**Companion robot for kindergartens**

**Who and why**
- A rental firm lends robots to kindergartens by the term. Children pull, push and lean on them, and units return for a quick refit.
- It is a rolling robot with a screen for a face, a head that turns and nods, and two short lit arms. It talks, plays songs, waves and finds its own charger.

**Targets**
- 2,000 a year; works cost up to €1,900.
- Fits the firm's crate, 460 × 460 × 950 mm inside, with arms down; up to 25 kg.
- Screen centre 650 to 850 mm above the floor.
- Moves in any direction while facing a child; 0.8 m/s forward. Turns on the spot in a 600 mm circle, whatever the arms do.
- Crosses 10 mm play mats.
- Head turns 75° each way and nods 10° each way; arms go from hanging to straight up.
- Runs 4 h at a mean 50 W and recharges within 10 h.

**Safety and hard use**
- Gaps at moving parts follow the toy rule: under 5 mm, or at least 12.
- An arm held at its tip gives way at 15 N or less.
- 80 N sideways on an arm's tip or the head breaks nothing.
- Stays up when pulled with 50 N at screen height, wheels blocked.
- One press stops it within 300 mm. It never drives off a step.
- A technician with hand tools changes the battery in 15 minutes.

**Fits with**
- Our dock: two contacts 34 mm apart, 68 mm above the floor, 14.6 V, 3 A, with an infrared beacon.
- Dry indoor floors, 5 to 35 °C; wiped with a damp cloth.

**Maker**
- We assemble and test. Contract suppliers cover castings, machining, plastics of all kinds, extrusions, sheet metal, rubber, springs, finishing and electronics.

## Design

**What the children do to it**

Three load cases set the structure: a pull at the head that tips the robot, 80 N sideways at an arm's tip, and joints forced by hand. I estimate the mass at 19 kg, or 186 N.

**1. Three omni wheels**

Two driven wheels and a castor would be cheaper, but cannot step sideways while facing a child. Four omni wheels need a fourth drive and springing to stay on the floor. Three always stand, so I set three 100 mm omni wheels 120° apart, 149 mm from the middle.

- At 150 rpm a rim runs at 0.785 m/s. Straight ahead this gives 0.785 / cos 30° = 0.91 m/s.
- At the motors' 2.5 N·m peak, the two rear wheels push with 2 × 2.5 / 0.05 × cos 30° = 87 N. Accelerating 19 kg at 2 m/s² takes 38 N.
- Each wheel carries 62 N, 22.5 mm outside a 608 bearing. The second bearing is 29 mm further in, so the 608 sees 62 × (1 + 22.5/29) = 110 N and the gearbox carries no weight.

**2. Keeping it upright**

Between two wheels the tipping line is only 74.5 mm from the middle, so 186 × 74.5 / 727 = 19 N at the screen lifts a wheel. Three acetal skids, 11 mm off the floor and reaching out to a radius of 175, then catch the robot. By then it leans about 7°, and a centre of mass at an estimated 270 mm has 140 mm left to the skids' edge, so it goes over at about 186 × 140 / 730 = 36 N.

The chassis is therefore an 8 mm steel plate, tapped for most of what it carries. An aluminium one saves nearly 3 kg in the wrong place and drops the 36 N to about 30. Ballast up to the 25 kg limit reaches about 49 N, still short, and a heavier robot hits harder. A wider base would help, but at 376 mm it now stays inside the width over the arms, so that it is no step to trip on. A fall on a child is worse: wheels and skids must move outwards within the crate's 460 mm, with ballast for the rest, both worked out for 50 N from every side. The wheel motors must then be sized again for mats and stopping.

**3. Mat edges**

The front wheel meets an edge broadside, on rollers of only 9 mm radius. Two 35° runners under the front skid lift it on to the mat.

**4. Frame inside, shells outside**

Load-bearing shells would save the frame, but then a cracked shell means a rebuild. Four bent aluminium posts, two bulkheads and a steel top plate carry shoulders and neck; the shells cover them and carry no joint.

**5. Arms that give way**

Each arm is a flat flipper on one axis. It weighs about 0.41 kg with its shaft and clutch. Even with all of that at the flipper's middle, 54 mm from the axis, it would need only 0.41 × 9.81 × 0.054 = 0.22 N·m. A 25 mm gearmotor of 0.55 N·m and a 3:1 spur stage give 1.65. A rigid drive would pass a child's pull into the gearbox. Instead the gear rides free on the shaft and is pressed against a collar with 340 N, so it slips at 1.5 N·m, or 1.5 / 0.169 = 9 N at the tip. The angle is read after the clutch, so slipping loses nothing.

80 N outward at the tip bends the shaft with 80 × 0.169 = 13.5 N·m. Its 10 mm end, bored 6.5 and flatted, sees about 180 MPa, so it is steel.

The flippers stand 22.5 mm off the side panels, with 1.5 mm under the hub. At 12.5, a flipper held straight up would leave only about 5 mm to the corner of the face as the head turns and nods. The 10 more make that about 14 (5 + 10, less 1 as the gap runs aslant). The same flipper and shoulder parts serve both sides.

**6. The neck**

Pan comes first and tilt above it, so the screen stays level as the head turns.

- Pan: turning about 0.03 kg·m² up to 60°/s in 0.2 s takes 0.16 N·m. The same motor with 3:1 is rated at 1 here and slips at 2.4.
- Tilt: the screen makes the head nose-heavy by an estimated 0.7 N·m. The motor with 4:1 gives 2.2 and slips at 3.4.
- 80 N at the tilt axis puts 80 × 0.1805 = 14.4 N·m on two 6805 bearings 26 mm apart, about 640 N on the upper one.
- Two 3 mm steel legs carry the head. Untied they would lean 1.5 mm under 80 N, so a channel ties them.
- A dish turns with the neck and closes the view under the head. It stays 4 mm from the collar's lip.
- The sides of the head's opening pass the outer faces of the legs at under 5 mm. A roomier opening, at 8 to 10, would let a finger in.

**7. Energy and dock**

A 12.8 V, 20 Ah lithium iron phosphate pack holds 256 Wh; four hours at 50 W use 200. It lies low on the chassis and slides out rearwards under the electronics deck. The contacts sit in a small block at the rear.

**8. Seeing and stopping**

Eight infrared sensors look through a dark band round the front of the base. Six floor sensors look down ahead of the wheels, enough for 0.3 m/s on any heading. Only straight ahead, where a drop sensor in the belly sees the floor 430 mm in front, is full speed allowed. The button on the back of the head, within an adult's reach, cuts the drives; relays then short the motor windings.

**9. What the cost aim decides**

Brushed gearmotors, one type for all four joints; potentiometers for the joint angles; one drive board design used twice; a stock 10.1 inch panel.

**10. Leads**

Seven leads pass through the 18 mm bore of the pan spindle between nylon bushes, each with its own small plug. The computer sits behind the screen, so the display ribbon crosses no joint. Each flipper's lamp lead runs through its hollow shaft, and a pin stops the flipper before the lead winds up.

**Making, at 2,000 a year**

- Shells: injection moulded ABS, 2.5 to 3 mm thick, with draft and cored screw bosses. Formed sheet would need every boss glued on. Lamp covers and sensor windows are polycarbonate.
- Sheet parts: laser cut and bent; the volume doesn't pay for progressive dies. Dowels and the motors' own bosses locate whatever sets a gear mesh.
- Housings, shafts and spindle: turned, with both bearing seats of a housing in one bore.
- Large gears: moulded acetal. Pinions: sintered steel.
- Bought: motors, wheels, bearings, battery, computer, display, sensors, screws.

**Assembly**

1. Sensors, battery tray and posts on the chassis; wheel units and speakers from below.
2. Skirt and skids from below; band, base cover and deck from above.
3. Pan unit, shoulders, front bulkhead, side panels, belly, collar.
4. Dish, yoke legs, tilt drive, brace, head, flippers.
5. Rear bulkhead, battery, back, pack cover.

For service, the rear sensor window peels off its tape to bare two of the pack cover's screws. Then the pack cover (three screws), the back (four) and the battery bar (two) free the battery. Wheel units come out downwards once skids and skirt are off.

**Check against the brief**

- Crate: met; 436 wide, 387 deep, 850 high in 460 × 460 × 950.
- Mass: 19 kg estimated of 25, before ballast and brakes; to be weighed with both.
- Screen centre: met, 727 mm in 650 to 850.
- Any direction: met, though slower off the straight. Forward speed: met, 0.91 m/s for 0.8.
- Turning circle: met, 549 mm of 600 with a flipper forward.
- 10 mm mats: to be tested; an estimated 73 N of the 87 N peak. The rear rollers must be chosen to grip with 73 / (124 × cos 30°) = 0.68. Skid clearance is only 1 mm.
- Head and arms: met; ±90° turn, ±15° nod, flippers up to 180°.
- Running time: met at the mean 50 W. Charging: met with the robot switched off, 20 Ah / 3 A = 6.7 h of 10. Missed if it stays on after docking itself: computer, lamps and drive boards take about 1.6 A, and 20 / 1.4 = 14 h. It needs a standby under 1 A.
- Moving gaps: missed in one place. When the head nods down, the tongue at the front of its opening comes within 8 to 10 mm of the yoke's legs and feet. Cut back to clear them by 12, it would open more of the way to the tilt gear. Its new shape has to be worked out, and whether a finger reaches that gear has to be checked. The gaps from flipper to side panel and face, outside the yoke's legs, round the wheels and at the collar comply.
- Arm gives way: met, 9 N, or 10 with its own weight, of 15.
- 80 N sideways: to be tested. Pushed on at its end stop, a flipper's pin loads the 2.5 mm ABS side panel with (13.5 − 1.5) / 0.025 = 480 N; that edge must be worked out, or the stop moved to the frame.
- 50 N at screen height: missed; about 36 N between two wheels, and an estimated 30 in the worst direction.
- Stop within 300 mm: to be tested; 250 expected. Steps: to be tested.
- Battery in 15 minutes: to be tested; a taped window and nine screws.
- Dock contacts: met, 34 mm apart and 68 mm up. Finding the dock: to be tested, with the beacon receiver in the pack cover. Damp cloth and 5 to 35 °C: to be tested.
- Cost: not costed; suppliers' prices must be summed against €1,900. Decision 9 serves it.
- Ramps: no holding brake, so it creeps on a ramp, even when stopped. Each wheel motor must get a brake that grips without current; its room between the motors has to be worked out.
- Weak spots still open: no seals beyond lapped edges, so seams that let the damp cloth's water in must get gaskets; the belly comes off only after the rear bulkhead and the collar, which lies under the head. For a quick refit, a split collar, with its screws clear of the dish, has to be worked out.

The model that follows doesn't yet have the wider footing, the new tongue or the brakes. Each of them protects a child, so it can't be released until all are in.

design.py (build123d, millimetres) builds the pieces and their assembly, and ends with product, the parts list, where each made piece names the folder of its shop programs. Its other words: bodies: what moves as one, the first standing still; joins: how the copies of a body hold; joints: a tree, each at 0 in the pose drawn; couples: gears, screws, belts and cables; rolls: how it runs on the floor; springs: their two ends; cables: drawn only; order: each copy with the way it comes from, and how far; show: about six seconds of the product at work; along: threaded on before the wire is fixed; yearly: how many are made in a year; spec: the ratings, loads, sizes and flows of such a product; drives: what moves each axis; tools: tool points with their payload; tolerances: datums, sizes and fits that matter, by piece. Part 1 of 4:

FILE: design.py
"""Kindergarten companion robot: omni-wheel base, barrel torso, two lit flippers, pan and tilt head with a screen. It faces -x."""

import math
from functools import cache

from build123d import *


# Mouldings
WALL = 3
THIN_WALL = 2.5
DRAFT, SHUT_OFF = 1, 3
GAP, HEAD_GAP, TORSO_GAP = 0.4, 0.8, 1.2  # seams between shells
LAP = 3  # height of a half-wall lip
CORNER_R, THIN_CORNER_R, ROOT_R = WALL / 2, THIN_WALL / 2, 0.8  # inside corners between walls, and at narrow roots
BOSS_D, PILOT_D, PILOT_DEPTH = 6.2, 2.4, 24  # for 2.9 tapping screws
STOUT_BOSS = (8, 3.1)  # boss and pilot for 3.9 tapping screws
RIB_T, RIB_DRAFT = 1.4, 0.6  # at a rib's tip
WELL_D = 9  # floor of a screw well
GATE_RELIEF = (14, 4, 0.7)  # in a seat, under the gate's stub on the rim that stands on it

# Sheet metal, bent to an inside radius of one thickness
SHEET, PLATE = 2, 3
M3_CLEAR, M4_CLEAR, M5_CLEAR = 3.4, 4.5, 5.5
M3_LOOSE, M4_LOOSE = 3.6, 4.8  # across bends
CLINCH = {3: (4.2, 6.3, 1.5), 4: (5.4, 7.9, 2), 5: (6.4, 8.7, 2)}  # self-clinching nuts by thread: hole, body, height
M3_NUT, M4_NUT, M5_NUT = (hole for hole, *_ in CLINCH.values())
EDGE_BREAK = 0.5
DOWEL = (4, 10)  # two of them locate each piece that sets a gear mesh or a bearing's line
DOWEL_PRESS = 0.02  # a dowel's hole is reamed this much under size
SLIP = 0.03  # play of a shaft, pilot or dowel that is pushed home by hand
DOWEL_TIGHT, DOWEL_FREE = DOWEL[0] - DOWEL_PRESS, DOWEL[0] + SLIP
SLOT_PLAY = (1.5, 0.1)  # the second pin of each pair stands in a slot, with this play along and across
DOWEL_ZONE, PILOT_ZONE = 0.1, 0.15  # true position of reamed and of laser-cut holes

# Base: (radius, height)
SKIRT_Z, SPLIT_Z, BAND_Z, WAIST_Z = 17, 78, 100, 148
BASE_R = 188
SKIRT_CURVE = [(166, SKIRT_Z), (182, 37), (BASE_R - 0.5, 66)]
COVER_CURVE = [(BASE_R, SPLIT_Z), (175, 116), (149, WAIST_Z)]
BAND_ANGLE = 178
GATE_TAB, GATE_TAB_X = (20, 14, 4), -180  # behind the band's upper lip, where the gate's stub touches nothing
DOCK_X, DOCK_W, DOCK_Z, DOCK_EDGE = 197, 68, (56, 84), 4
CONTACT_Y, CONTACT_Z = 17, 68
CONTACT_D, CONTACT_HEAD, CONTACT_STUD = 12, 2, 12
COVER_OPENING, BASE_SCREWS = (213, 171), (230, 96)
HEM_STOP_AT, HEM_STOP_H, PANEL_STOP_H = (119.5, 70), 7, 13  # ribs behind the lower edges of belly, back and side panels
# Three skids ring the underside. They catch the robot when a wheel lifts, pass over a 10 threshold, and stand within 5 of the wheels
SKID_Z, SKID_H, SKID_RING, SKID_ARC, SKID_EDGE, SKID_CORNER = 11, 12, (140, 175), 106, 1.5, 8
SKID_R, SKID_ANGLE, SKID_BOSS, SKID_PLAY, SKID_RIBS = 154, 38, (14, 5), 1, (19, 29, 46)
WHEEL_WAY, WHEEL_GUARD = (39, 74, 14), (40, 88, 4)  # the opening that a wheel runs in, and the lobe that closes it inside
RUNNER_Y, RUNNER_Z, RUNNER_HEEL, RUNNER_RAMP, RUNNER_GUSSETS = 39, 2, 27, 35, 18  # the front wheel meets an edge broadside, so two runners lift it on to the edge
SWITCH_AT, SWITCH_POCKET = (162, 0, 40), (24, 30)  # a finger reaches it from behind, under the skirt's overhang
JACK_HOLE = 8.2  # between the contacts

# Chassis and frame
CHASSIS_Z, CHASSIS_R, CHASSIS_T = 70, 181, 8  # tapped steel plate under a light aluminium frame keeps the centre of mass low
CHASSIS_TOP = CHASSIS_Z + CHASSIS_T
CHASSIS_REAR, CHASSIS_WINDOW = 178, (122, 108, 12)  # a flat keeps it off the charging terminals
SIDE_WAY, REAR_WAY, GROMMET_D = (-20, 72), (110, 0), 22  # leads through the chassis
EDGING_L = 44
CABLE_CLIP_X, CABLE_CLIP_Z, CABLE_CLIP_H = 118, (310, 390), 8
EARTH_AT = (20, 76)
BATTERY_L, BATTERY_W, BATTERY_H = 180, 108, 66
BATTERY_LEADS = (60, 44)
TRAY_PLAY, TRAY_H, TRAY_SCREWS = 1.5, 20, [(-68, 30), (68, -30)]
TRAY_L, TRAY_W = (side + 2 * (TRAY_PLAY + SHEET) for side in (BATTERY_L, BATTERY_W))
PAD_L, PAD_W, PAD_T, PAD_FITTED, PAD_CORNER, PAD_HOLE = 160, 90, 5, 3.5, 6, 12
BATTERY_Z = CHASSIS_TOP + SHEET + PAD_FITTED
BATTERY_TOP = BATTERY_Z + BATTERY_H
BAR_W, BAR_TONGUE, BAR_SCREW_Z, BAR_FLANGE = 50, (30, 8), 166, 16  # the bar that presses the battery on to its pad
DECK_Z, DECK_L, DECK_W, DECK_SCREW_Z = 222, 244, 110, 210  # the battery slides out under it
POST_X, POST_Y, POST_W, POST_FLANGE, POST_TAB, POST_SCREW = 87, 76, 30, 18, 18, 10
TOP_Z = 502
FRAME_X = POST_X + POST_W / 2
BULKHEAD_X, BULKHEAD_HALF, BULKHEAD_Z = 140, 54, (226, 484)
BULKHEAD_SCREW_Y, BULKHEAD_SCREW_Z = 66, (245, 440)
BULKHEAD_WINDOW, BULKHEAD_WINDOW_Z, EDGING_Z = (62, 200, 12), 366, (312, 432)
SHELL_SCREW_Y, BELLY_SCREW_Z, BACK_SCREW_Z = 38, (298, 375, 452), (282, 470)
SPEAKER_AT, SPEAKER_SIZE, SPEAKER_SCREWS = (-32, 114), (56, 50, 36), 68
GRILLE_AT, GRILLE, GRILLE_SLOT = (-38, 96), (7.5, 40, 8, 2), (36, 4.5)  # in the skirt's floor under each speaker
OBSTACLE_R, OBSTACLE_EYE, SENSOR_SCREWS = 175.5, 12, 26
OBSTACLE_ANGLES = range(11, 78, 22)  # from straight ahead, on each side
BAND_INSIDE, BAND_LEAN = 182.3, 15  # at the height of the sensors' eyes
OBSTACLE_LENS, OBSTACLE_LENSES = (4, 1.5), [(-4, 0), (4, 0)]
GASKET, GASKET_T, GASKET_FITTED, GASKET_PORT = (18, 11, 2), 3, 2.2, 5  # pressed against the band, it gives emitter and receiver a port each
EAR_T = 2  # fixing ears of sensors and speakers
BOARD_T, BOARD_LIFT, STANDOFF_D = 1.6, 8, M3_NUT
DRIVE_BOARD, DRIVE_HOLES, DRIVE_X, DRIVE_Z = (120, 102), (112, 82), -50, 372
POWER_BOARD, POWER_HOLES, POWER_X = (100, 90), (92, 82), 66
LAMP_BOARD, LAMP_HOLES, LAMP_PLUG = (46, 26), 38, (0, -6.5)
SENSOR_BOARD, SENSOR_BOARD_HOLES, SENSOR_BOARD_X, SENSOR_BOARD_LIFT = (76, 36), 68, (-113, 85), 20
SENSOR_PLUGS = {"bus": [(0, -13)], "port": [(x, y) for y in (13, -13) for x in (-24, -12, 12, 24)]}
DRIVE_PLUGS = {
    "motor": [(x, 46) for x in (-39, -13, 13, 39)], "power": [(-49, 0)], "control": [(-34, 8)], "bus": [(-50, -14), (-50, -24)],
    "lamp": [(x, -38) for x in (-42, -28, -14)], "sensor": [(0, -38), (14, -38)], "input": [(52, y) for y in (9, 1, -7, -15, -23, -31)],
}
POWER_PLUGS = {
    "battery": [(42, 24)], "thermistor": [(43, -16)], "charge": [(42, 7), (42, -6)], "switch": [(7, 3)], "wheels": [(-43, 24)], "joints": [(-42, 1)],
    "control": [(-38, -22)], "logic": [(-42, -12)], "stop": [(-31, -38)], "head": [(-16, -36)], "bus": [(-4, -38)], "audio": [(20, -38)],
    "speaker": [(9, -38), (31, -38)], "chassis": [(43, -28)]
}

# Wheel unit, along its axis from the middle of the base
WHEEL_ANGLES, WHEEL_R, WHEEL_AT = (180, 300, 60), 50, 149
WHEEL_SLOT, SKIRT_SLOT = (40, 98, 14), (41, 92, 14)  # in chassis and skirt
ROLLERS, ROLLER_R, ROLLER_L, ROLLER_ROW = 5, 9, 34, 8
MOUNT_AT, MOUNT_SIZE, MOUNT_SCREWS = 90, (50, 40, 40), (41, 20)
MOUNT_END = MOUNT_AT + MOUNT_SIZE[2]
MOUNT_PILOT = (12, 4)
WHEEL_MOTOR_PCD, MOUNT_ACCESS, MOUNT_GRIP = 31, 6, 6  # the motor's screws sit in deep counterbores
RETAINER_D, RETAINER_BORE, RETAINER_PCD = 39, 18, 30
WHEEL_BEARING = (8, 22, 7, 12.5)  # 608: bore, outside, width, inner ring
INBOARD_BEARING = (10, 19, 5, 12.9)  # 6800, at the axle's motor end; it floats in its bore, and the 608 takes the thrust
AXLE_AT, AXLE_HEAD_D, AXLE_HEAD_END, AXLE_SOCKET, AXLE_SET_AT = 95, 14, 114, 14, 105
AXLE_JOURNAL_END, AXLE_SHOULDER = AXLE_AT + INBOARD_BEARING[2], (12, 1)
AXLE_SEAT_AT = MOUNT_END - WHEEL_BEARING[2]
AXLE_FLAT_AT, HUB_FACE, AXLE_END = 137, 159, 169
FLOOR_LAMP_AT, FLOOR_BOSS_Z = (104, 50), 32
# A floor sensor on each side of each wheel looks out and down, and sees the floor 50 or more ahead of the wheels on every heading: the way to stop from 0.3 m/s is 35.
# Straight ahead the drop sensor in the belly sees it 430 ahead: the way to stop from 0.9 m/s is 250. Only there does the controller allow more than 0.3 m/s.
FLOOR_SENSOR_AT, FLOOR_PORT, FLOOR_SENSOR_ANGLE, FLOOR_GAZE, PORT_D = (161, 38), (181, 35), 28, 30, 7

# Torso: (y, half depth, bottom, top); its section is fuller up and down than fore and aft
TORSO_ROWS = [
    (0, 169, 98, 622), (35, 167, 101, 618), (68, 162, 107, 610), (97, 154, 117, 599), (120, 142, 131, 587), (137, 126, 147, 574), (147, 109, 165, 558)
]
TORSO_FULL, TORSO_EGG = (2.15, 4.2), -0.04
CREST = 4  # the widest line lies this far past the parting, for draft
SADDLE_Z, SADDLE_R, SADDLE_BLEND = 650, 132, 8  # the valley between the shoulders
NECK_OPENING = (118, 88)
CHEST_Z, CHEST_D, CHEST_HOLE = 395, 15, 15.5
PINHOLE_Z, PINHOLE_D = 440, 3
SLOT_Z, SLOT_W, SLOT_H, SLOT_R, WINDOW_T, BELLY_SLOT_X = 246, 114, 11, 330, 2, 169
RANGE_LENS, AIR_GAP = (6, 10), 0.3  # a range sensor's lens stands in a port of its own, this close to the slot window
DROP_SENSOR_AT, DROP_SENSOR_SCREWS, DROP_SIGHT, BEACON_Y = (152, 38), 32, (20, 8), 27
ELECTRODE, ELECTRODE_R, ELECTRODE_AT, ELECTRODE_LEAN = (40, 70), 307, (166.5, 340), 1.5  # behind belly and pack cover
PACK_Z = 362
PLINTH_ROWS = [(126, 222, 304, 46), (172, 192, 278, 36)]  # x, width, height, corner
PACK_ROWS = [(172, 188, 274, 34), (194, 176, 262, 28)]
PACK_X, PACK_EDGE, PLINTH_BLEND = 192, 7, 10
PACK_SCREWS = [(0, 470), (-44, SLOT_Z), (44, SLOT_Z)]
HATCH = (112, 152)
COLLAR_CURVE = [(161, 506), (156, 528), (146, 543), (128, 555), (113, 563), (103, 572)]
COLLAR_HEM = (14, 0.7)  # the raised band along its edge
COLLAR_FLOOR, COLLAR_BORE, COLLAR_SCREWS = (86, 565), 106, (120, 70)
DISH_R, DISH_Z, DISH_FLOOR = 165, 709, 568  # a sphere that stays over 12 from the nodding head, and under 5 from the collar
DISH_RIM, DISH_LEAN = 49, 5  # half the angle of its rim, which is lower under the chin

# Side panel: (y, half depth, half height, rise of the middle)
PANEL_Z = 361
PANEL_ROWS = [
    (136, 119, 206, 0), (146, 114, 202, 0), (154, 104, 192, 1), (160, 90, 176, 3), (162.5, 75, 154, 8), (164, 60, 128, 16), (164.9, 46, 101, 26),
    (165.3, 34, 76, 36), (165.5, 26, 58, 44)
]
PANEL_FLANGE = 3  # behind the rim of belly and back
PANEL_BACKING, LUG_X, LUG_W, LUG_Z = PANEL_ROWS[0][0] - WALL - GAP, 104, 12, (230, 330, 430)  # lugs close a groove behind that flange
HOLLOW_Y = 161
PANEL_SCREWS = (72, 52)  # under the flipper

# Flipper: (height over its inner face, half width, half length)
SHOULDER_X, SHOULDER_Z, FLIPPER_Y = -20, 478, 188  # through its whole swing it stays over 12 from side panel and head
SHAFT_END = 171.5
FLIPPER_DRUM = FLIPPER_Y - SHAFT_END  # it stands on the hub by a drum
FLIPPER_DROP, FLIPPER_EGG, TIP_AT, TIP_SEAM_R = 54, 0.1, -138, 90
FLIPPER_BODY_ROWS = [(0, 63, 108), (4, 68, 113), (9, 70, 115)]
FLIPPER_COVER_ROWS = [(9, 70, 115), (16, 66, 109), (22, 56, 94), (26, 42, 72), (28.3, 28, 48), (29.4, 16, 27), (29.8, 7, 12)]
COVER_SCREWS, TIP_SCREWS = [(-40, 20), (40, 20), (-34, -108), (34, -108)], [(-12, -146), (12, -146)]  # on the inner face
FLIPPER_LAMP_AT, FLIPPER_RIB_Z = -55, 15
FLIPPER_RIBS, FLIPPER_TIES = [(6, -138, 42), (19, -138, 38), (38, -96, 8)], [(11, 29), (-11, 52), (-38, 54)]  # x and ends; y and half length
LEFT_SWING, FLIPPER_RANGE = 28, (-90, 180)
MID_SWING = sum(FLIPPER_RANGE) / 2

# Head, about the tilt axis
HEAD_X, HEAD_Z = -10, 715
HEAD_R, HEAD_HALF, EAR_R, NAPE = 135, 121, 90, 18
HOOD_ROWS = [(0, HEAD_HALF, HEAD_R, 91, -91, -HEAD_R), (-55, 120, 131, 89, -85, -119), (-110, 119, 124, 87, -68, -73)]  # x, half width, crown, upper and lower corner, chin
BROW_ROW = (-124, 118.5, 122, 86, -67, -71)
CROWN_PAD, CROWN_FLANGE = (55, 55), (6, 1.5)  # half length and half width; its flange is bonded under the hood's roof
BEZEL_X, GLASS_T, GLASS_SIZE, GLASS_CORNER = -119, 2, (230, 152), 8
SCREEN_SIZE, SCREEN_T, SCREEN_CORNER, SCREEN_Z = (223, 143), 4, 5, 12  # 10.1 inch panel, 217 x 136 active
GLASS_RECESS = [side + 1.2 for side in GLASS_SIZE]
TAPE_T, SCREEN_POCKET = 1, (224, 144)  # double-sided foam seats the glass on a ledge of the hood; the panel hangs clear in a pocket behind it
GLASS_X, SEAT_WALL = BEZEL_X + GLASS_T, 1.8
LEDGE_X, SCREEN_X = GLASS_X + TAPE_T, GLASS_X + SCREEN_T + 1
RIBBON_Z, RIBBON_Y = -28, (-12, 14)  # the ribbons of display and touch glass pass under the computer
ANTENNA, ANTENNA_X = (12, 45, 3), -22  # under the unpainted crown pad, far from metal
LENS_Z, LENSES = 97, [(78, 10), (36, 6), (-14, 10), (-40, 10)]  # y, diameter
THROAT, THROAT_TONGUE = (76, 46.6, 42.6), (48, 29)  # opening for the yoke, under 5 from its legs: half length, half widths; the tongue between them
BUTTON_ANGLE, BUTTON_AT, BUTTON_D = 30, 145, 16
EAR_RISE, RING_R, CAP_R, CAP_RISE = 10, 53, 46, 6
EAR_RIM = [(EAR_R, 1), (EAR_R - 0.7, 2.5), (EAR_R - 2.2, 3.3)]
EAR_WELL_R, EAR_FLOOR, EAR_SCREW_R, CLIP_R, CLIP_Z, CLIP_W = 50, -10, 27, 38, 5, 8.5
EAR_OPENING_R = EAR_WELL_R + 10  # in hood and helmet
PRY_NOTCH = (6, 1.5)  # behind the light ring, for a blade

# Spur stages, module 1
MODULE, BACKLASH = 1, 0.2
PINION_TEETH, GEAR_TEETH, TILT_TEETH = 18, 54, 72
PINION_W, PINION_AT, GEAR_W, GEAR_WEB = 8, 6, 7, 3
GEAR_AT = PINION_AT + (PINION_W - GEAR_W) / 2  # from the motor's face
GEAR_CENTRES = MODULE * (PINION_TEETH + GEAR_TEETH) / 2
TILT_CENTRES = MODULE * (PINION_TEETH + TILT_TEETH) / 2
MOTOR_SCREWS, MOTOR_BOSS, MOTOR_L, MOTOR_SHAFT = 17, 7, 60, (4, 12.5)  # 25 mm gearmotor
FLAT = 0.5
GEAR_PLAY, TILT_GEAR_PLAY = 0.2, 0.3  # each large gear rides free on its shaft, and drives it by friction
BOND = 0.04  # a pinion drives by the flat, and retaining compound keeps it on the shaft
SENSOR_BORE, SENSOR_D, SENSOR_T, SENSOR_EARS = 10, 25, 7, 32
SENSOR_TAB = (10, 4)  # the terminals; the wiper is in the middle of its 340 degrees when the rotor's flat faces away from them

# Shoulder, along its axis from the middle of the torso
CROWN_Y, CROWN_HALF, BRACKET_H, BRACKET_SCREWS = 113, 68, 72, 24
SHOULDER_BEARING = (12, 24, 6, 15.8)  # 6901
SHOULDER_HOUSING, LEDGE = (40, 28), 3
SHAFT_AT, SHAFT_BORE, CLUTCH_D = 78, 6.5, 24
CLUTCH_AT = CROWN_Y + GEAR_AT + (GEAR_W - GEAR_WEB) / 2
SHAFT_THREAD = (140, 158)
SPRING_WIRE, SPRING_D, SPRING_L, SPRING_FREE = 3, 20, 17, 21
CLUTCH_WASHER, CLUTCH_NUT = (24, 13, 2.5), (12, 18, 6)  # ISO 7089 and ISO 4035, M12
SPRING_AT = CLUTCH_AT + GEAR_WEB + CLUTCH_WASHER[2]  # on the washer; 340 N, at which the gear slips at 1.5 N m
HUB_D, HUB_L, HUB_PCD, HUB_THREAD_R = 64, 9, 50, 16
DRUM_GATE, HUB_RELIEF = (0, -13), 5  # the stub of the flipper body's gate stands in a hole of the hub
HUB_WASHER = (7, 0.5)  # captive under each of the hub's screws
HUB_NOSE = (15, SHAFT_END - HUB_L - SHAFT_THREAD[1])  # seats on the shaft's shoulder
DOG, DOG_HOLE, DOG_SCREW_L = (2.5, 1.25), 2.6, 10  # ISO 4028 M4: the point stands in a hole of the shaft, opposite the flat that drives
HUB_PIN, HUB_STOP_R, HUB_SLOT = (8, 16), 25, (87, 363)  # a pin in the hub meets the end of a slot before the lamp lead winds up

# Neck
PAN_BEARING = (25, 37, 7, 28.8)  # 6805
PAN_HOUSING, PAN_PCD = (58, 36), 48
PAN_MOTOR_Z, PAN_BRACKET, PAN_BRACKET_SCREWS, PAN_BRACKET_DOWEL = 476, (28, 48, 88), 72, 8
SPINDLE_Z, SPINDLE_BORE, SPINDLE_SHOULDER, SPINDLE_D, SPINDLE_FLANGE, SPINDLE_FLAT = 446, 18, 28, 36, (58, 14), 1.5
SPINDLE_NECK, CABLE_BUSH = (22, 4), (16, 22, 8, 1.5)  # a bush in each mouth of the bore: its bore, flange, length, flange height
STOP_Z, STOP_ANGLE, STOP_PIN = 546, 107, (5, 16)
FRICTION_PLATE_D, FRICTION_PLATE_PLAY = 44, 0.15
PAN_SPRING_WIRE, PAN_SPRING_D, PAN_SPRING_L, PAN_SPRING_FREE = 4, 34, 22, 28  # 290 N, at which the pan gear slips at 2.4 N m
PAN_NUT, PAN_THREAD_L, PAN_PITCH = (38, 25, 10.5), 16, 1.5  # a self-locking shaft nut sets that force
PAN_SENSOR_D, PAN_SENSOR_EARS = 38, 66
YOKE_Z = DISH_FLOOR + THIN_WALL
YOKE_Y, YOKE_W, YOKE_SCREWS, YOKE_DOWELS, DISH_SCREWS = 42, 54, (20, 42), (16, 34), (44, 62)
DISH_BOSS_H = 9.5
BRACE_X, BRACE_Z, BRACE_SCREW_X, BRACE_SCREW_Z = (13, 31), (591, 705), 20, (599, 648, 697)  # a channel ties the legs together behind the tilt motor
TILT_BEARING = (8, 16, 5, 10.6)  # F688
TILT_SEAT = TILT_BEARING[1] - 0.01
TILT_STOP_R, TILT_STOP_L, TILT_SLOT_W, TILT_SWING = 43, 18, 11, 16  # the stop's corners clear the tilt gear at whatever angle it comes tight
TILT_CLUTCH_D, TILT_GEAR_SEAT, TILT_DRIVE_PIN_R, TILT_THREAD = 46, 38, 15, (70, 91)  # the shoulder's spring on this larger ring slips at 3.4 N m
CHEEK_Y, CHEEK_X, CHEEK_H, CHEEK_FLANGE = 55, (-100, 76), (110, 76), 80
FACE_SCREWS, HOOD_SCREWS = (140, 84), (96, 84)
HELMET_SCREWS, HELMET_SPACER, HELMET_SIDE = [(66, -30), (66, 30)], 60, 2.75  # under the ears
PIN_FLANGE, PIN_PILOT, PIN_SCREWS = (29, 3), 12, 22
FACE_PLATE_X = CHEEK_X[0] - SHEET
COMPUTER, COMPUTER_HOLES, COMPUTER_Z = (84, 76), (76, 68), 22
CAMERA_SCREWS = 116
MICROPHONE_Z, MICROPHONES, SOUND_HOLE = 108, range(-32, 33, 16), 1.5

UP = (Align.CENTER, Align.CENTER, Align.MIN)
DOWN = (Align.CENTER, Align.CENTER, Align.MAX)
FLIP = Rot(180, 0, 0)
SLOPE, SHUT_OFF_SLOPE = (math.tan(math.radians(angle)) for angle in (DRAFT, SHUT_OFF))
FAR = 1500


# ---------------------------------------------------------------- Features


def polar(radius, angle):
    return radius * math.cos(math.radians(angle)), radius * math.sin(math.radians(angle))


def corners(length, width):
    return [(x * length / 2, y * width / 2) for x in (-1, 1) for y in (-1, 1)]


def facing(origin, way, x_dir=None):
    return Plane(origin=origin, x_dir=x_dir, z_dir=way).location


def keep_above(plane):
    """Keeps what lies on the plane's upper side."""
    with Locations(plane):
        Box(FAR, FAR, FAR, align=UP, mode=Mode.INTERSECT)


def peg(diameter, length, mode=Mode.ADD):
    """A round post that grows by the draft along +z."""
    Cone(diameter / 2, diameter / 2 + length * SLOPE, length, align=UP, mode=mode)


def pilot(depth, mode=Mode.ADD, diameter=PILOT_D):
    """The cored hole for a tapping screw, which narrows along +z."""
    Cone(diameter / 2, diameter / 2 - 0.6 * SLOPE * depth, depth, align=UP, mode=mode)


def rib(length, height, flare=RIB_DRAFT):
    """A rib along x, from its tip at z = 0 to its root; its ends flare by this angle."""
    with BuildPart() as web:
        for z in (0, height):
            with BuildSketch(Plane.XY.offset(z)):
                Rectangle(*(size + 2 * z * math.tan(math.radians(angle)) for size, angle in ((length, flare), (RIB_T, RIB_DRAFT))))
        loft(ruled=True)
    return web.part


def screw_bosses(room, seats, sizes=(BOSS_D, PILOT_D)):
    """Takes cored bosses out of a shell's room; each seat looks toward the wall."""
    for seat in seats:
        hits = [(point - seat.position).dot(seat.z_axis.direction) for point, _ in room.find_intersection_points(seat.z_axis)]
        length = min(h for h in hits if h > 0)
        with Locations(seat):
            peg(sizes[0], length + 8, Mode.SUBTRACT)
            pilot(min(round(length + 0.01), PILOT_DEPTH), diameter=sizes[1])


def well_hollows(seats, depth, hole=M3_CLEAR):
    with Locations(*seats):
        Cylinder(hole / 2, 2 * THIN_WALL + 1, mode=Mode.SUBTRACT)
        with Locations((0, 0, THIN_WALL)):
            peg(WELL_D, depth, Mode.SUBTRACT)


def well_floors(body):
    """The corner round the floor of each screw well."""
    return body.edges().filter_by(GeomType.CIRCLE).filter_by(lambda edge: math.isclose(edge.radius, WELL_D / 2))


def well_walls(seats, depth):
    with Locations(*seats):
        peg(WELL_D + 4, depth, Mode.SUBTRACT)


def gate_relief():
    """A shallow pocket that lies along x, under a seat at z = 0."""
    length, width, depth = GATE_RELIEF
    with BuildPart() as pocket:
        with BuildSketch(Plane.XY.offset(-depth)):
            Rectangle(length, width)
        extrude(amount=2 * depth, taper=-30)
    return pocket.part


def inset(curve, by):
    """A rising (radius, height) curve moved toward the axis, square to itself."""
    edge = Edge.make_three_point_arc(*curve) if len(curve) == 3 else Edge.make_spline([Vector(p) for p in curve])
    ways = [edge.tangent_at(Vector(p)) for p in curve]
    return [(r - by * way.Y, z + by * way.X) for (r, z), way in zip(curve, ways)]


def turned(*outline):
    """A solid of revolution about z. The outline holds (radius, height) points and lists of them: three make an arc, more a spline."""
    runs = [item if isinstance(item, list) else [item] for item in outline]
    with BuildPart() as solid:
        with BuildSketch(Plane.XZ):
            with BuildLine():
                for run, following in zip(runs, runs[1:] + runs[:1]):
                    if len(run) > 1:
                        (ThreePointArc if len(run) == 3 else Spline)(*run)
                    Line(run[-1], following[0])
            make_face()
        revolve(axis=Axis.Z)
    return solid.part


def rims(body, *points):
    """The circles of a turned body at these (radius, height) points."""
    return [body.edges().filter_by(GeomType.CIRCLE).sort_by_distance((0, r, z))[0] for r, z in points]


def oval(full, egg, count):
    """Points round a unit oval; full says how square it is across and along, 2 being a circle, and egg widens its upper end."""
    points = []
    for k in range(count):
        x, y = polar(1, 90 + 360 * k / count)
        for _ in range(30):
            shrink = (abs(x) ** full[0] + abs(y) ** full[1]) ** (-1 / max(full))
            x, y = x * shrink, y * shrink
        points.append((x * (1 + egg * y), y))
    return points


def closed_curve(points):
    """Two splines that meet smoothly at the first and the middle point."""
    half, halves = len(points) // 2, []
    for start in (0, half):
        at = [points[(start + k) % len(points)] for k in range(-1, half + 2)]
        halves.append(Edge.make_spline(at[1:-1], [(at[2] - at[0]) / 2, (at[-1] - at[-3]) / 2], parameters=list(range(half + 1)), scale=False))
    return Wire(halves)


def sculpted(rows, wall=0, full=(2, 2), egg=0, count=24):
    """A smooth body along z through rows (z, half x, half y, middle y); with wall, the room inside it."""
    rings = [[Vector(a * x, middle + b * y, z) for x, y in oval(full, egg, count)] for z, a, b, middle in rows]
    sections = []
    for i, ring in enumerate(rings):
        below, above = rings[max(i - 1, 0)], rings[min(i + 1, len(rings) - 1)]
        normals = [(ring[(k + 1) % count] - ring[k - 1]).cross(above[k] - below[k]).normalized() for k in range(count)]
        sink = wall * sum(n.Z for n in normals) / count
        points = [p - Vector(n.X, n.Y) * ((wall - sink * n.Z) / max(1 - n.Z**2, 0.1)) - Vector(0, 0, sink) for p, n in zip(ring, normals)]
        sections.append(closed_curve(points))
    return Solid.make_loft(sections)


def shell(outside, inside):
    with BuildPart() as piece:
        add(outside)
        add(inside, mode=Mode.SUBTRACT)
    return piece.part


# ---------------------------------------------------------------- Base shells

WHEEL_TURNS = [Rot(0, 0, angle) for angle in WHEEL_ANGLES]
FLOOR_LAMPS = [turn * Pos(*FLOOR_LAMP_AT, FLOOR_BOSS_Z) * FLIP for turn in WHEEL_TURNS]
FLOOR_SENSORS = [turn * Rot(0, 0, side * FLOOR_SENSOR_ANGLE) * Pos(FLOOR_SENSOR_AT[0], 0, FLOOR_SENSOR_AT[1]) * Rot(0, 0, -90) for turn in WHEEL_TURNS for side in (-1, 1)]
FLOOR_EYE = Pos(0, FLOOR_PORT[0] - FLOOR_SENSOR_AT[0], FLOOR_PORT[1] - FLOOR_SENSOR_AT[1]) * Rot(-90 - FLOOR_GAZE, 0, 0)
SENSOR_BOARDS = [Pos(x, 0, z) * Rot(0, 0, 90) for x, z in zip(SENSOR_BOARD_X, (CHASSIS_TOP + SENSOR_BOARD_LIFT, FLOOR_BOSS_Z))]  # obstacles, floor
SPEAKERS = [(SPEAKER_AT[0], side * SPEAKER_AT[1]) for side in (-1, 1)]
SKID_FIXINGS = [Rot(0, 0, side * SKID_ANGLE) * Pos(SKID_R, 0, SKIRT_Z) for side in (-1, 1)]
SKIDS = [turn * place for turn in WHEEL_TURNS for place in SKID_FIXINGS]
JACK = facing((DOCK_X - (SPLIT_Z - CONTACT_Z) * SLOPE, 0, CONTACT_Z), (1, 0, -SLOPE), (0, 1, 0))
CONTACTS = [JACK * Pos(side * CONTACT_Y, 0) for side in (-1, 1)]
SWITCH = Pos(SWITCH_AT) * Rot(180, 0, 90)


def pair(place, pitch, z=0):
    return [place * Pos(side * pitch / 2, 0, z) for side in (-1, 1)]


def plan(places):
    return [(place.position.X, place.position.Y) for place in places]


def dock_block(to_z, wall=0):
    """The block at the rear that meets the charging dock, from the split of the base to to_z."""
    with BuildPart() as block:
        with BuildSketch(Plane.XY.offset(SPLIT_Z)):
            with Locations((DOCK_X - 20, 0)):
                RectangleRounded(40 - 2 * wall, DOCK_W - 2 * wall, 6 - wall)
        extrude(amount=math.copysign(abs(to_z - SPLIT_Z) - wall, to_z - SPLIT_Z), taper=DRAFT)
        fillet(block.faces().sort_by_distance((DOCK_X - 20, 0, to_z))[0].edges(), DOCK_EDGE - wall)
    return block.part


def switch_pocket(wall=0):
    """The recess for the power switch, open to the rear and the floor."""
    (x, y, z), (length, width) = SWITCH_AT, SWITCH_POCKET
    with BuildPart() as pocket:
        with BuildSketch(Plane.XY.offset(z + wall)), Locations((x + length / 2, y)):
            RectangleRounded(2 * (length + wall), width + 2 * wall, 3 + wall)
        extrude(amount=-z, taper=-SHUT_OFF)
        fillet(pocket.faces().sort_by(Axis.Z)[-1].edges(), CORNER_R + wall)
    return pocket.part


@cache
def skirt_outside():
    lip = BASE_R - WALL / 2 - GAP
    with BuildPart() as skirt:
        add(turned((0, SKIRT_Z), SKIRT_CURVE, (BASE_R, SPLIT_Z), (lip, SPLIT_Z), (lip - 0.2, SPLIT_Z + 2), (0, SPLIT_Z + 2)))
        with Locations((DOCK_X, 0, SPLIT_Z)):
            Box(40, DOCK_W, 10, align=UP, mode=Mode.SUBTRACT)
        add(dock_block(DOCK_Z[0]))
        with BuildSketch(Plane.XY.offset(SKIRT_Z - 1)):  # wheel slots
            with Locations(*[turn * Pos(WHEEL_AT, 0) for turn in WHEEL_TURNS]):
                RectangleRounded(*SKIRT_SLOT)
        extrude(amount=32, taper=SHUT_OFF, mode=Mode.SUBTRACT)
        with BuildSketch(Plane.XY.offset(SKIRT_Z - 1)):  # openings in the floor
            with Locations(*plan(FLOOR_LAMPS)):
                Circle(13)
            with Locations(*[(GRILLE_AT[0], side * GRILLE_AT[1]) for side in (-1, 1)]), GridLocations(*GRILLE):
                SlotOverall(*GRILLE_SLOT, rotation=90)
        extrude(amount=WALL + 2, mode=Mode.SUBTRACT)
        with Locations(*SKIDS), Locations(Pos(0, 0, SKID_BOSS[1]) * FLIP):
            peg(SKID_BOSS[0] + SKID_PLAY, SKID_BOSS[1] + 1, Mode.SUBTRACT)
            Cylinder(M4_CLEAR / 2, 2 * WALL + 1, mode=Mode.SUBTRACT)
        add(switch_pocket(), mode=Mode.SUBTRACT)
        with Locations(SWITCH):
            Box(19.2, 12.9, 2 * WALL + 2, mode=Mode.SUBTRACT)
    return skirt.part


@cache
def skirt_inside():
    curve = inset(SKIRT_CURVE, WALL)
    with BuildPart() as room:
        add(turned((0, curve[0][1]), curve, (BASE_R - WALL - 0.2, SPLIT_Z + LAP), (0, SPLIT_Z + LAP)))
        keep_above(Plane.XY.offset(SKIRT_Z + WALL))
        fillet(room.faces().sort_by(Axis.Z)[0].edges(), WALL)
        add(dock_block(DOCK_Z[0], WALL))
        add(Pos(DOCK_X - WALL / 2, 0, SPLIT_Z) * Rot(0, 0, 90) * gate_relief())
        add(switch_pocket(WALL), mode=Mode.SUBTRACT)
        fillet(room.edges(Select.NEW), CORNER_R)
        screw_bosses(room.part, [seat for place in FLOOR_LAMPS for seat in pair(place, LAMP_HOLES)])
        screw_bosses(room.part, [seat for place in FLOOR_SENSORS for seat in pair(place * FLIP, SENSOR_SCREWS)])
        screw_bosses(room.part, pair(SENSOR_BOARDS[1] * FLIP, SENSOR_BOARD_HOLES))
        with Locations(*SKIDS), Locations(Pos(0, 0, SKID_BOSS[1] + WALL) * FLIP):
            peg(SKID_BOSS[0] + 2 * WALL, SKID_BOSS[1] + 1, Mode.SUBTRACT)
        fillet(room.edges(Select.NEW), CORNER_R)
    return room.part


def make_skirt():
    with BuildPart() as skirt:
        add(shell(skirt_outside(), skirt_inside()))
        with Locations(*CONTACTS):
            Cylinder(M4_CLEAR / 2, 4 * WALL, mode=Mode.SUBTRACT)
        with Locations(JACK):
            Cylinder(JACK_HOLE / 2, 4 * WALL, mode=Mode.SUBTRACT)
        with Locations(*FLOOR_SENSORS), Locations(FLOOR_EYE):
            Cylinder(PORT_D / 2, 4 * WALL, mode=Mode.SUBTRACT)
    return skirt.part


def base_dome(wall=0):
    curve = inset(COVER_CURVE, wall)
    return turned((0, curve[0][1]), curve, (0, curve[-1][1]))


@cache
def dome_room():
    """The room under base cover and band, with the rebate for the skirt's lip."""
    with BuildPart() as room:
        add(base_dome(WALL))
        keep_above(Plane((0, 0, WAIST_Z - WALL), z_dir=(0, 0, -1)))
        fillet(room.faces().sort_by(Axis.Z)[-1].edges(), WALL)
        add(turned((0, SPLIT_Z - 1), (BASE_R - 1.5, SPLIT_Z - 1), (BASE_R - 1.8, SPLIT_Z + 2.3), (0, SPLIT_Z + 2.3)))
    return room.part


def band_sector(angle, top):
    with BuildPart() as sector:
        with BuildSketch(Plane.XY.offset(SPLIT_Z - 2)):
            Polygon(polar(300, 180 + angle / 2), (0, 0), polar(300, 180 - angle / 2), (-300, 300), (-300, -300), align=None)
        extrude(amount=top - SPLIT_Z + 2, taper=SHUT_OFF)
    return sector.part


@cache
def base_cover_outside():
    hem_stop, panel_stop = rib(LUG_W, HEM_STOP_H + 1), rib(LUG_W, PANEL_STOP_H + 1)
    with BuildPart() as cover:
        add(base_dome())
        add(dock_block(DOCK_Z[1]))
        with BuildSketch(Plane.XY.offset(WAIST_Z + 1)):  # under the torso
            RectangleRounded(*COVER_OPENING, 8)
            with Locations(*corners(*BASE_SCREWS)):
                Circle(M4_CLEAR / 2 + 0.2)
        extrude(amount=-WALL - 2, taper=SHUT_OFF, mode=Mode.SUBTRACT)
        with Locations(Pos(0, 0, WAIST_Z + HEM_STOP_H) * FLIP), Locations(*corners(2 * HEM_STOP_AT[0] - LUG_W, 2 * HEM_STOP_AT[1])):
            add(hem_stop)
        with Locations(Pos(0, 0, WAIST_Z + PANEL_STOP_H) * Rot(180, 0, 90)), GridLocations(2 * PANEL_BACKING - LUG_W, 15, 2, 3):
            add(panel_stop)
    return cover.part


@cache
def base_cover_inside():
    with BuildPart() as room:
        add(dome_room())
        add(dock_block(DOCK_Z[1], WALL))
        add(band_sector(BAND_ANGLE + 0.2, BAND_Z + 0.1))
        add(base_dome(WALL / 2 - 0.1) & band_sector(BAND_ANGLE - 1, BAND_Z + LAP + 0.3))
    return room.part


def make_base_cover():
    return shell(base_cover_outside(), base_cover_inside())


@cache
def sensor_band_outside():
    with BuildPart() as band:
        add(base_dome() & band_sector(BAND_ANGLE, BAND_Z))
        add(base_dome(WALL / 2 + 0.1) & band_sector(BAND_ANGLE - 2, BAND_Z + LAP))
        keep_above(Plane.XY.offset(SPLIT_Z))
    return band.part


@cache
def sensor_band_inside():
    with BuildPart() as room:
        add(dome_room())
        with BuildSketch(Plane.XY.offset(BAND_Z - 0.5)), Locations((GATE_TAB_X, 0)):
            RectangleRounded(*GATE_TAB)
        extrude(amount=2 * LAP, taper=-SHUT_OFF, mode=Mode.SUBTRACT)
    return room.part


def make_sensor_band():
    return shell(sensor_band_outside(), sensor_band_inside())


def skid_sector(wall=0):
    """A skid's share of a disc about the middle of the base; with wall, the room inside its rim."""
    radius, half, apex = SKID_RING[1] - wall, SKID_ARC / 2, wall / math.sin(math.radians(SKID_ARC / 2))
    end = half - math.degrees(math.asin(wall / radius))
    with BuildPart() as sector:
        with BuildSketch(Plane.XY.offset(SKID_Z + (wall or SKID_EDGE))) as outline:
            with BuildLine():
                ThreePointArc(polar(radius, -end), (radius, 0), polar(radius, end))
                Polyline(polar(radius, end), (apex, 0), polar(radius, -end))
            make_face()
            fillet(outline.vertices(), SKID_CORNER - wall)
        extrude(amount=SKID_H, taper=-DRAFT if wall else DRAFT)
        sole = sector.faces().sort_by(Axis.Z)[0]
        if wall:
            fillet(sole.edges(), THIN_CORNER_R)
        else:
            extrude(sole, SKID_EDGE, taper=45)
    return sector.part


@cache
def make_skid():
    """A ribbed tray round the wheel on +x; its rim bears on the skirt."""
    (inner_r, outer_r), widest, floor = SKID_RING, SKID_Z + SKID_EDGE, SKID_Z + THIN_WALL
    web, prop = (rib(length, SKIRT_Z - widest) for length in (outer_r - inner_r - 4, WHEEL_GUARD[1] - 4))
    seats = [place * Pos(0, 0, SKID_BOSS[1]) * FLIP for place in SKID_FIXINGS]
    with BuildPart() as skid:
        add(shell(skid_sector(), skid_sector(THIN_WALL)))
        add(turned((0, SKID_Z), (inner_r + SKID_EDGE, SKID_Z), (inner_r, widest), (inner_r + 0.2, SKIRT_Z), SKIRT_CURVE, (0, SKIRT_CURVE[-1][1])), mode=Mode.SUBTRACT)
        for amount, taper in ((-SKID_EDGE, 45), (floor - widest, SHUT_OFF)):
            with BuildSketch(Plane.XY.offset(widest)), Locations((inner_r, 0)):
                RectangleRounded(*WHEEL_GUARD)
            extrude(amount=amount, taper=taper)
        with BuildSketch(Plane.XY.offset(SKID_Z)), Locations((WHEEL_AT, 0)):
            RectangleRounded(*WHEEL_WAY)
        extrude(amount=THIN_WALL, taper=-SHUT_OFF, mode=Mode.SUBTRACT)
        with Locations(*[Rot(0, 0, side * angle) * Pos((inner_r + outer_r + 1) / 2, 0, SKIRT_Z) * FLIP for side in (-1, 1) for angle in SKID_RIBS]):
            add(web)
        with Locations(Pos(WHEEL_AT - SKIRT_SLOT[0] / 2 - WALL, 0, SKIRT_Z) * Rot(180, 0, 90)):
            add(prop)
        fillet(skid.edges(Select.NEW), ROOT_R)
        with Locations(*seats):
            peg(SKID_BOSS[0], SKIRT_Z + SKID_BOSS[1] - widest)
        fillet(skid.edges(Select.NEW), THIN_CORNER_R)
        well_hollows(seats, SKID_H, M4_LOOSE)
    return skid.part


def ramp(heel):
    """A fin along y that rises from its heel to the skid's sole at both ends."""
    widest = SKID_Z + SKID_EDGE
    length = heel + 2 * (widest - RUNNER_Z) / math.tan(math.radians(RUNNER_RAMP))
    with BuildPart() as fin:
        for z, size in ((RUNNER_Z, (heel, THIN_WALL)), (widest, (length, WALL)), (SKID_Z + THIN_WALL, (length - 0.2, WALL - 0.2))):
            with BuildSketch(Plane.XY.offset(z)):
                SlotOverall(*size, rotation=90)
        loft(ruled=True)
    return fin.part


def make_front_skid():
    """Two gussets brace each runner, and are its ramp when the base turns or goes sideways."""
    tray, keel, gusset = make_skid(), ramp(RUNNER_HEEL), ramp(2 * THIN_WALL)
    with BuildPart() as runner:
        with GridLocations(0, RUNNER_GUSSETS, 1, 2), Locations(Rot(0, 0, 90)):
            add(gusset)
        keep_above(Plane.YZ)
        add(keel)
    runners = [Pos(WHEEL_AT, 0) * place * runner.part for place in PolarLocations(RUNNER_Y, 2, 90)]
    with BuildPart() as skid:
        with Locations((0, 0, SKID_Z)):
            Box(FAR, FAR, SKID_H, align=UP)
        add(runners)
        fillet(skid.edges(Select.NEW), THIN_CORNER_R)
        extrude(tray.faces().sort_by(Axis.Z)[0], THIN_CORNER_R, mode=Mode.INTERSECT)  # the rounded roots end with the sole
        add([tray, *runners])
    return skid.part


def make_sensor_gasket():
    with BuildPart() as gasket:
        with BuildSketch():
            RectangleRounded(*GASKET)
        extrude(amount=GASKET_T)
        holes(Plane.XY, GASKET_PORT, OBSTACLE_LENSES, GASKET_T)
    return gasket.part


# ---------------------------------------------------------------- Torso shells

BELLY_SEATS = [facing((-BULKHEAD_X, side * SHELL_SCREW_Y, z), (-1, 0, 0)) for side in (-1, 1) for z in BELLY_SCREW_Z]
BACK_SEATS = [facing((BULKHEAD_X, side * SHELL_SCREW_Y, z), (1, 0, 0)) for side in (-1, 1) for z in BACK_SCREW_Z]
PACK_SEATS = [facing((PACK_ROWS[0][0], y, z), (1, 0, 0)) for y, z in PACK_SCREWS]
PACK_GATE = facing((PACK_ROWS[0][0], 0, PACK_Z - PACK_ROWS[0][2] / 2 + 1.8), (1, 0, 0), (0, 1, 0))
CHEST_SEAT = facing((14 - TORSO_ROWS[0][1], 0, CHEST_Z), (-1, 0, 0), (0, 1, 0))
SENSOR_DEPTH = WINDOW_T + AIR_GAP + RANGE_LENS[1]
SLOT_SENSORS = [facing((end * (x - SENSOR_DEPTH), 0, SLOT_Z), (end, 0, 0), (0, end, 0)) for end, x in ((-1, BELLY_SLOT_X), (1, PACK_X))]
DROP_SENSOR = facing((-DROP_SENSOR_AT[0], DROP_SENSOR_AT[1], SLOT_Z), (-1, 0, 0), (0, -1, 0))
BEACON = SLOT_SENSORS[1] * Pos(BEACON_Y, 0, -1.5) * Rot(0, 0, 90)
COLLAR_SEATS = [Pos(x, y, TOP_Z + PLATE) for x, y in corners(*COLLAR_SCREWS)]
DISH_SEATS = [Pos(HEAD_X + x, y, YOKE_Z) for x, y in corners(*DISH_SCREWS)]
DISH_AXIS = Pos(0, 0, DISH_Z) * Rot(0, 180 - DISH_LEAN, 0)
PANEL_SEATS = [Pos(x, y, CROWN_Y + SHEET) for x, y in corners(*PANEL_SCREWS)]
HEM_PLANE = Plane((0, 0, WAIST_Z + GAP), z_dir=(0.7 * SLOPE, 0, 1))


def saddle(grow=0, straight_rear=False):
    """The valley between the shoulders, which widens toward the chest."""
    r = SADDLE_R + grow
    rear = [(r, 0), (r, 240)] if straight_rear else [(r - 5, 240)]
    return facing((0, 0, SADDLE_Z), (1, 0, 0), (0, 0, 1)) * turned((0, -240), (r + 5, -240), *rear, (0, 240))


def panel_outline(z, grow=0):
    _, a, b, _ = PANEL_ROWS[0]
    return Face(closed_curve([Vector((a + grow) * x, (b + grow) * y, z) for x, y in oval(TORSO_FULL, TORSO_EGG, 32)]))


def panel_opening(start, end):
    """The prism that opens belly and back for the side panels, between two distances to the left of the middle."""
    return Pos(0, 0, PANEL_Z) * Plane.XZ.location * Solid.extrude(panel_outline(start, -0.5), (0, 0, end - start))


@cache
def half_barrel(wall=0):
    """The front half of the torso, or with wall the whole room in it with its openings."""
    rows = [(y, depth + CREST, (top - bottom) / 2, (top + bottom) / 2) for y, depth, bottom, top in TORSO_ROWS]
    rows = [(-y, *rest) for y, *rest in rows[:0:-1]] + rows
    with BuildPart() as barrel:
        add(Pos(CREST, 0, 0) * Plane.XZ.location * sculpted(rows, wall, TORSO_FULL, TORSO_EGG, 32))
        add(saddle(wall), mode=Mode.SUBTRACT)
        fillet(barrel.edges(Select.NEW), SADDLE_BLEND - wall)
        if wall:
            add(panel_opening(-200, 200))
            with BuildSketch(Plane.XY.offset(TOP_Z - 20)):
                Ellipse(*NECK_OPENING)
            extrude(amount=150)
        else:
            keep_above(Plane((-TORSO_GAP / 2, 0, 0), z_dir=(-1, 0, 0)))
            keep_above(HEM_PLANE)
    return barrel.part


def crown(x, depth=0):
    """An upright cylinder with the curve of belly and pack, depth under the surface at x."""
    return Solid.make_cylinder(SLOT_R - depth, FAR, Plane((x - math.copysign(SLOT_R, x), 0, -FAR / 2), x_dir=(0, 1, 0), z_dir=(0, 0, 1)))


def slot_recess(x, wall=0):
    """The seat of a slot window in the surface at x; with wall, the pad behind it."""
    with BuildPart() as recess:
        with BuildSketch(Plane.YZ.offset(x)):
            with Locations((0, SLOT_Z)):
                SlotOverall(SLOT_W + GAP + 2 * wall, SLOT_H + GAP + 2 * wall)
        extrude(amount=20, both=True)
        add(crown(x, WINDOW_T + wall), mode=Mode.SUBTRACT)
    return recess.part


def sensor_ports(*seats):
    with Locations(*seats):
        Cone(PORT_D / 2, PORT_D / 2 + SENSOR_DEPTH * SHUT_OFF_SLOPE, SENSOR_DEPTH, align=UP, mode=Mode.SUBTRACT)


def shoulder_lap(play=0):
    """The back's lip under the belly on each shoulder; with play, the rebate that takes it."""
    with BuildPart() as lap:
        with Locations((1, 0, TOP_Z)), GridLocations(0, 2 * TORSO_ROWS[4][0], 1, 2):
            Box(LAP + 1 + (TORSO_GAP if play else 0), 20 + 2 * play, FAR, align=(Align.MAX, Align.CENTER, Align.MIN))
        add(half_barrel(WALL / 2 + 0.1 - play), mode=Mode.INTERSECT)
    return lap.part

def panel_lugs(end):
    """Takes the lugs that stand behind the side panels out of the room in the belly (end -1) or the back (end 1)."""
    lug = rib(LUG_W, 45)
    with Locations(*[facing((end * LUG_X, side * (PANEL_BACKING - LUG_W / 2), z), (end, 0, 0), (0, 1, 0)) for side in (-1, 1) for z in LUG_Z]):
        add(lug, mode=Mode.SUBTRACT)


@cache
def belly_outside():
    with BuildPart() as belly:
        add(half_barrel())
        add(slot_recess(-BELLY_SLOT_X), mode=Mode.SUBTRACT)
        sensor_ports(SLOT_SENSORS[0])
        with BuildSketch(Plane(DROP_SENSOR)):
            Rectangle(*DROP_SIGHT)
        extrude(amount=BELLY_SLOT_X - DROP_SENSOR_AT[0], taper=-SHUT_OFF, mode=Mode.SUBTRACT)
        with Locations(Pos(0, 0, PINHOLE_Z - CHEST_Z) * CHEST_SEAT * Pos(0, 0, 5)):
            peg(PINHOLE_D, 15, Mode.SUBTRACT)
    return belly.part


@cache
def belly_inside():
    barrel, gusset = half_barrel(WALL), rib(STOUT_BOSS[0] - 1, 32, flare=22)
    with BuildPart() as room:
        add(barrel)
        add(shoulder_lap(0.3))
        panel_lugs(-1)
        with Locations(*BELLY_SEATS), Locations(*[Pos(0, 0, 1) * Rot(0, 0, angle) for angle in (0, 90)]):
            add(gusset, mode=Mode.SUBTRACT)
        screw_bosses(barrel, BELLY_SEATS, STOUT_BOSS)
        add(slot_recess(-BELLY_SLOT_X, 2), mode=Mode.SUBTRACT)
        screw_bosses(room.part, pair(CHEST_SEAT, SENSOR_SCREWS) + pair(SLOT_SENSORS[0], SENSOR_SCREWS) + pair(DROP_SENSOR, DROP_SENSOR_SCREWS))
    return room.part


def make_belly():
    with BuildPart() as belly:
        add(shell(belly_outside(), belly_inside()))
        with Locations(CHEST_SEAT):
            Cylinder(CHEST_HOLE / 2, 20, align=UP, mode=Mode.SUBTRACT)
    return belly.part


def pack_body(rows, wall=0):
    with BuildPart() as pack:
        for x, width, height, corner in rows:
            with BuildSketch(Plane.YZ.offset(x - wall)):
                with Locations((0, PACK_Z)):
                    RectangleRounded(width - 1.5 * wall, height - 1.5 * wall, corner - 0.75 * wall)
        loft(ruled=True)
    return pack.part


@cache
def back_outside():
    with BuildPart() as back:
        add(half_barrel().mirror(Plane.YZ))
        add(shoulder_lap())
        add(pack_body(PLINTH_ROWS))
        fillet(back.edges(Select.NEW), PLINTH_BLEND)
        well_hollows(BACK_SEATS, 40, M4_CLEAR)
        add(PACK_GATE * gate_relief(), mode=Mode.SUBTRACT)
        with BuildSketch(Plane.YZ.offset(PLINTH_ROWS[1][0] + 1)):  # under the pack cover
            with Locations((0, DRIVE_Z + 4)):
                RectangleRounded(*HATCH, 10)
            with Locations(*PACK_SCREWS):
                Circle(PILOT_D / 2)
        extrude(amount=-11, mode=Mode.SUBTRACT)
    return back.part


@cache
def back_inside():
    root, land = PLINTH_ROWS
    with BuildPart() as room:
        add(half_barrel(WALL).mirror(Plane.YZ))
        add(pack_body([root, [2 * b - a for a, b in zip(root, land)]], WALL))
        fillet(room.edges(Select.NEW), PLINTH_BLEND + WALL)
        keep_above(Plane((land[0] - WALL, 0, 0), z_dir=(-1, 0, 0)))
        fillet(room.faces().filter_by(Plane.YZ).sort_by(Axis.X)[-1].edges(), CORNER_R)
        well_walls(BACK_SEATS, 40)
        fillet(room.edges(Select.NEW), CORNER_R)
        panel_lugs(1)
        with Locations(*[seat * Pos(0, 0, -9) for seat in PACK_SEATS]):
            peg(BOSS_D, 10, Mode.SUBTRACT)
    return room.part


def make_back():
    return shell(back_outside(), back_inside())


def pack_lid(wall=0):
    with BuildPart() as lid:
        add(pack_body(PACK_ROWS, wall))
        add(crown(PACK_X, wall), mode=Mode.INTERSECT)
        fillet(lid.faces().filter_by(GeomType.CYLINDER).sort_by(SortBy.AREA)[-1].edges(), PACK_EDGE - wall)
    return lid.part


@cache
def pack_cover_outside():
    with BuildPart() as cover:
        add(pack_lid())
        add(slot_recess(PACK_X), mode=Mode.SUBTRACT)
        sensor_ports(SLOT_SENSORS[1], BEACON)
        well_hollows(PACK_SEATS, 25)
        fillet(well_floors(cover), THIN_CORNER_R)
    return cover.part


@cache
def pack_cover_inside():
    with BuildPart() as room:
        add(pack_lid(THIN_WALL))
        well_walls(PACK_SEATS[:1], 25)
        fillet(room.edges(Select.NEW), THIN_CORNER_R)
        add(slot_recess(PACK_X, 2), mode=Mode.SUBTRACT)
        screw_bosses(room.part, pair(SLOT_SENSORS[1], SENSOR_SCREWS) + pair(BEACON, SENSOR_SCREWS))
        well_walls(PACK_SEATS[1:], 25)
        fillet(room.edges(Select.NEW), ROOT_R)
    return room.part


def make_pack_cover():
    return shell(pack_cover_outside(), pack_cover_inside())


def make_slot_window():
    with BuildPart() as window:
        with BuildSketch():
            SlotOverall(SLOT_W, SLOT_H)
        extrude(amount=10, both=True)
        with Locations(Pos(0, 0, -SLOT_R) * Rot(90, 0, 0)):
            Cylinder(SLOT_R, 2 * SLOT_H, mode=Mode.INTERSECT)
            Cylinder(SLOT_R - WINDOW_T, 2 * SLOT_H, mode=Mode.SUBTRACT)
    return window.part


def flipper_form(rows, wall=0):
    return sculpted([(*row, -FLIPPER_DROP) for row in rows], wall, (2.1, 2.1), FLIPPER_EGG)


@cache
def panel_body(wall=0):
    """The left side panel about the shoulder axis, with the hollow that the flipper rests in."""
    _, width, length = FLIPPER_BODY_ROWS[-1]
    rim, depth, height, _ = PANEL_ROWS[0]
    with BuildPart() as panel:
        with Locations((-SHOULDER_X, PANEL_Z - SHOULDER_Z)):
            add(sculpted([(rim - 10, depth + 2, height + 2, 0), *PANEL_ROWS], wall, TORSO_FULL, TORSO_EGG, 32))
        add(
            flipper_form([
                (HOLLOW_Y - wall, width - 4 - 0.4 * wall, length - 4 - 0.4 * wall), (HOLLOW_Y + 12, width + 8 + 1.4 * wall, length + 8 + 1.4 * wall)
            ]),
            mode=Mode.SUBTRACT
        )
        if wall:
            fillet(panel.edges(Select.NEW), THIN_CORNER_R)
    return panel.part


@cache
def side_panel_outside():
    rim = PANEL_ROWS[0][0]
    with BuildPart() as panel:
        add(panel_body())
        keep_above(Plane.XY.offset(rim - 2))
        with Locations((-SHOULDER_X, PANEL_Z - SHOULDER_Z)):
            add(Solid.extrude(panel_outline(rim - 3, PANEL_FLANGE), (0, 0, 2)))
        with Locations(*PANEL_SEATS):
            peg(WELL_D + 8, 25)
        well_hollows(PANEL_SEATS, 55)
        fillet(well_floors(panel), THIN_CORNER_R)
        with BuildSketch(Plane.XY.offset(HOLLOW_Y)):  # the way for the shaft and its stop pin
            SlotArc(Edge.make_three_point_arc(*(polar(HUB_STOP_R, angle) for angle in (HUB_SLOT[0], 180, HUB_SLOT[1]))), HUB_PIN[0] + 2)
            Circle(HUB_NOSE[0] / 2 + 1.5)
        extrude(amount=4, both=True, mode=Mode.SUBTRACT)
    return panel.part


@cache
def side_panel_inside():
    with BuildPart() as room:
        add(panel_body(THIN_WALL))
        with Locations(*[seat * Pos(0, 0, -1) for seat in PANEL_SEATS]):
            peg(WELL_D + 10, 20)
        well_walls(PANEL_SEATS, 55)
        fillet(room.edges(Select.NEW), THIN_CORNER_R)
    return room.part


@cache
def make_left_side_panel():
    return shell(side_panel_outside(), side_panel_inside())


def make_right_side_panel():
    with BuildPart() as panel:
        add(make_left_side_panel())
        mirror(about=Plane.XZ, mode=Mode.REPLACE)
    return panel.part


@cache
def collar_outside():
    (foot_r, foot), (lip_r, lip), floor = COLLAR_CURVE[0], COLLAR_CURVE[-1], COLLAR_FLOOR[1]
    raised = inset(COLLAR_CURVE, -COLLAR_HEM[1])
    with BuildPart() as hem:
        add(turned((lip_r - 1, foot), raised, (lip_r - 1, lip - 1)))
        add(saddle(-COLLAR_HEM[0], straight_rear=True), mode=Mode.SUBTRACT)
        keep_above(Plane((0, 0, lip - 1.5), z_dir=(0, 0, -1)))
    with BuildPart() as collar:
        add(turned((0, foot - 5), (foot_r + 1, foot - 5), COLLAR_CURVE, (lip_r - 4, lip), COLLAR_FLOOR, (0, floor)))
        add(hem.part)
        add(saddle(-GAP, straight_rear=True), mode=Mode.INTERSECT)  # with room for the back shell to slide out under it
        with Locations(*COLLAR_SEATS):
            peg(WELL_D + 8, 40)
        well_hollows(COLLAR_SEATS, 70)
        fillet(well_floors(collar), THIN_CORNER_R)
        with Locations((0, 0, floor)):
            Cylinder(COLLAR_BORE / 2, 8, mode=Mode.SUBTRACT)
    return collar.part


@cache
def collar_inside():
    curve, floor = inset(COLLAR_CURVE, THIN_WALL), COLLAR_FLOOR[1] - THIN_WALL
    with BuildPart() as room:
        add(turned((0, TOP_Z - 5), (curve[0][0], TOP_Z - 5), curve, (COLLAR_FLOOR[0] + 0.6, floor), (0, floor)))
        fillet(rims(room, curve[-1]), THIN_CORNER_R)
        well_walls(COLLAR_SEATS, 70)
        fillet(room.edges(Select.NEW), THIN_CORNER_R)
    return room.part


def make_collar():
    return shell(collar_outside(), collar_inside())


def dish_bowl(wall=0):
    with BuildPart() as bowl:
        with Locations((0, 0, DISH_Z)):
            Sphere(DISH_R - wall)
        keep_above(Plane.XY.offset(DISH_FLOOR + wall))
    return bowl.part


def make_neck_dish():
    with BuildPart() as dish:
        add(shell(dish_bowl(), dish_bowl(THIN_WALL)))
        with Locations(DISH_AXIS):
            Cone(0, DISH_R * math.tan(math.radians(DISH_RIM)), DISH_R, align=UP, mode=Mode.INTERSECT)
        fillet(dish.faces().filter_by(GeomType.CONE).edges().filter_by(lambda edge: edge.length > DISH_R), 1)
        holes(Plane.XY.offset(YOKE_Z), SPINDLE_FLANGE[0] + 0.6, [(0, 0)])
        with Locations(*DISH_SEATS):  # it hangs under the yoke's feet
            with Locations((0, 0, -DISH_BOSS_H)):
                peg(BOSS_D, DISH_BOSS_H - THIN_WALL)
            with Locations(FLIP):
                pilot(DISH_BOSS_H - 2, Mode.SUBTRACT)
    return dish.part


# ---------------------------------------------------------------- Flipper shells

FLIPPER_SPLIT = FLIPPER_BODY_ROWS[-1][0]
FLIPPER_SEATS = [Pos(x, y, FLIPPER_SPLIT) * FLIP for x, y in COVER_SCREWS + TIP_SCREWS]
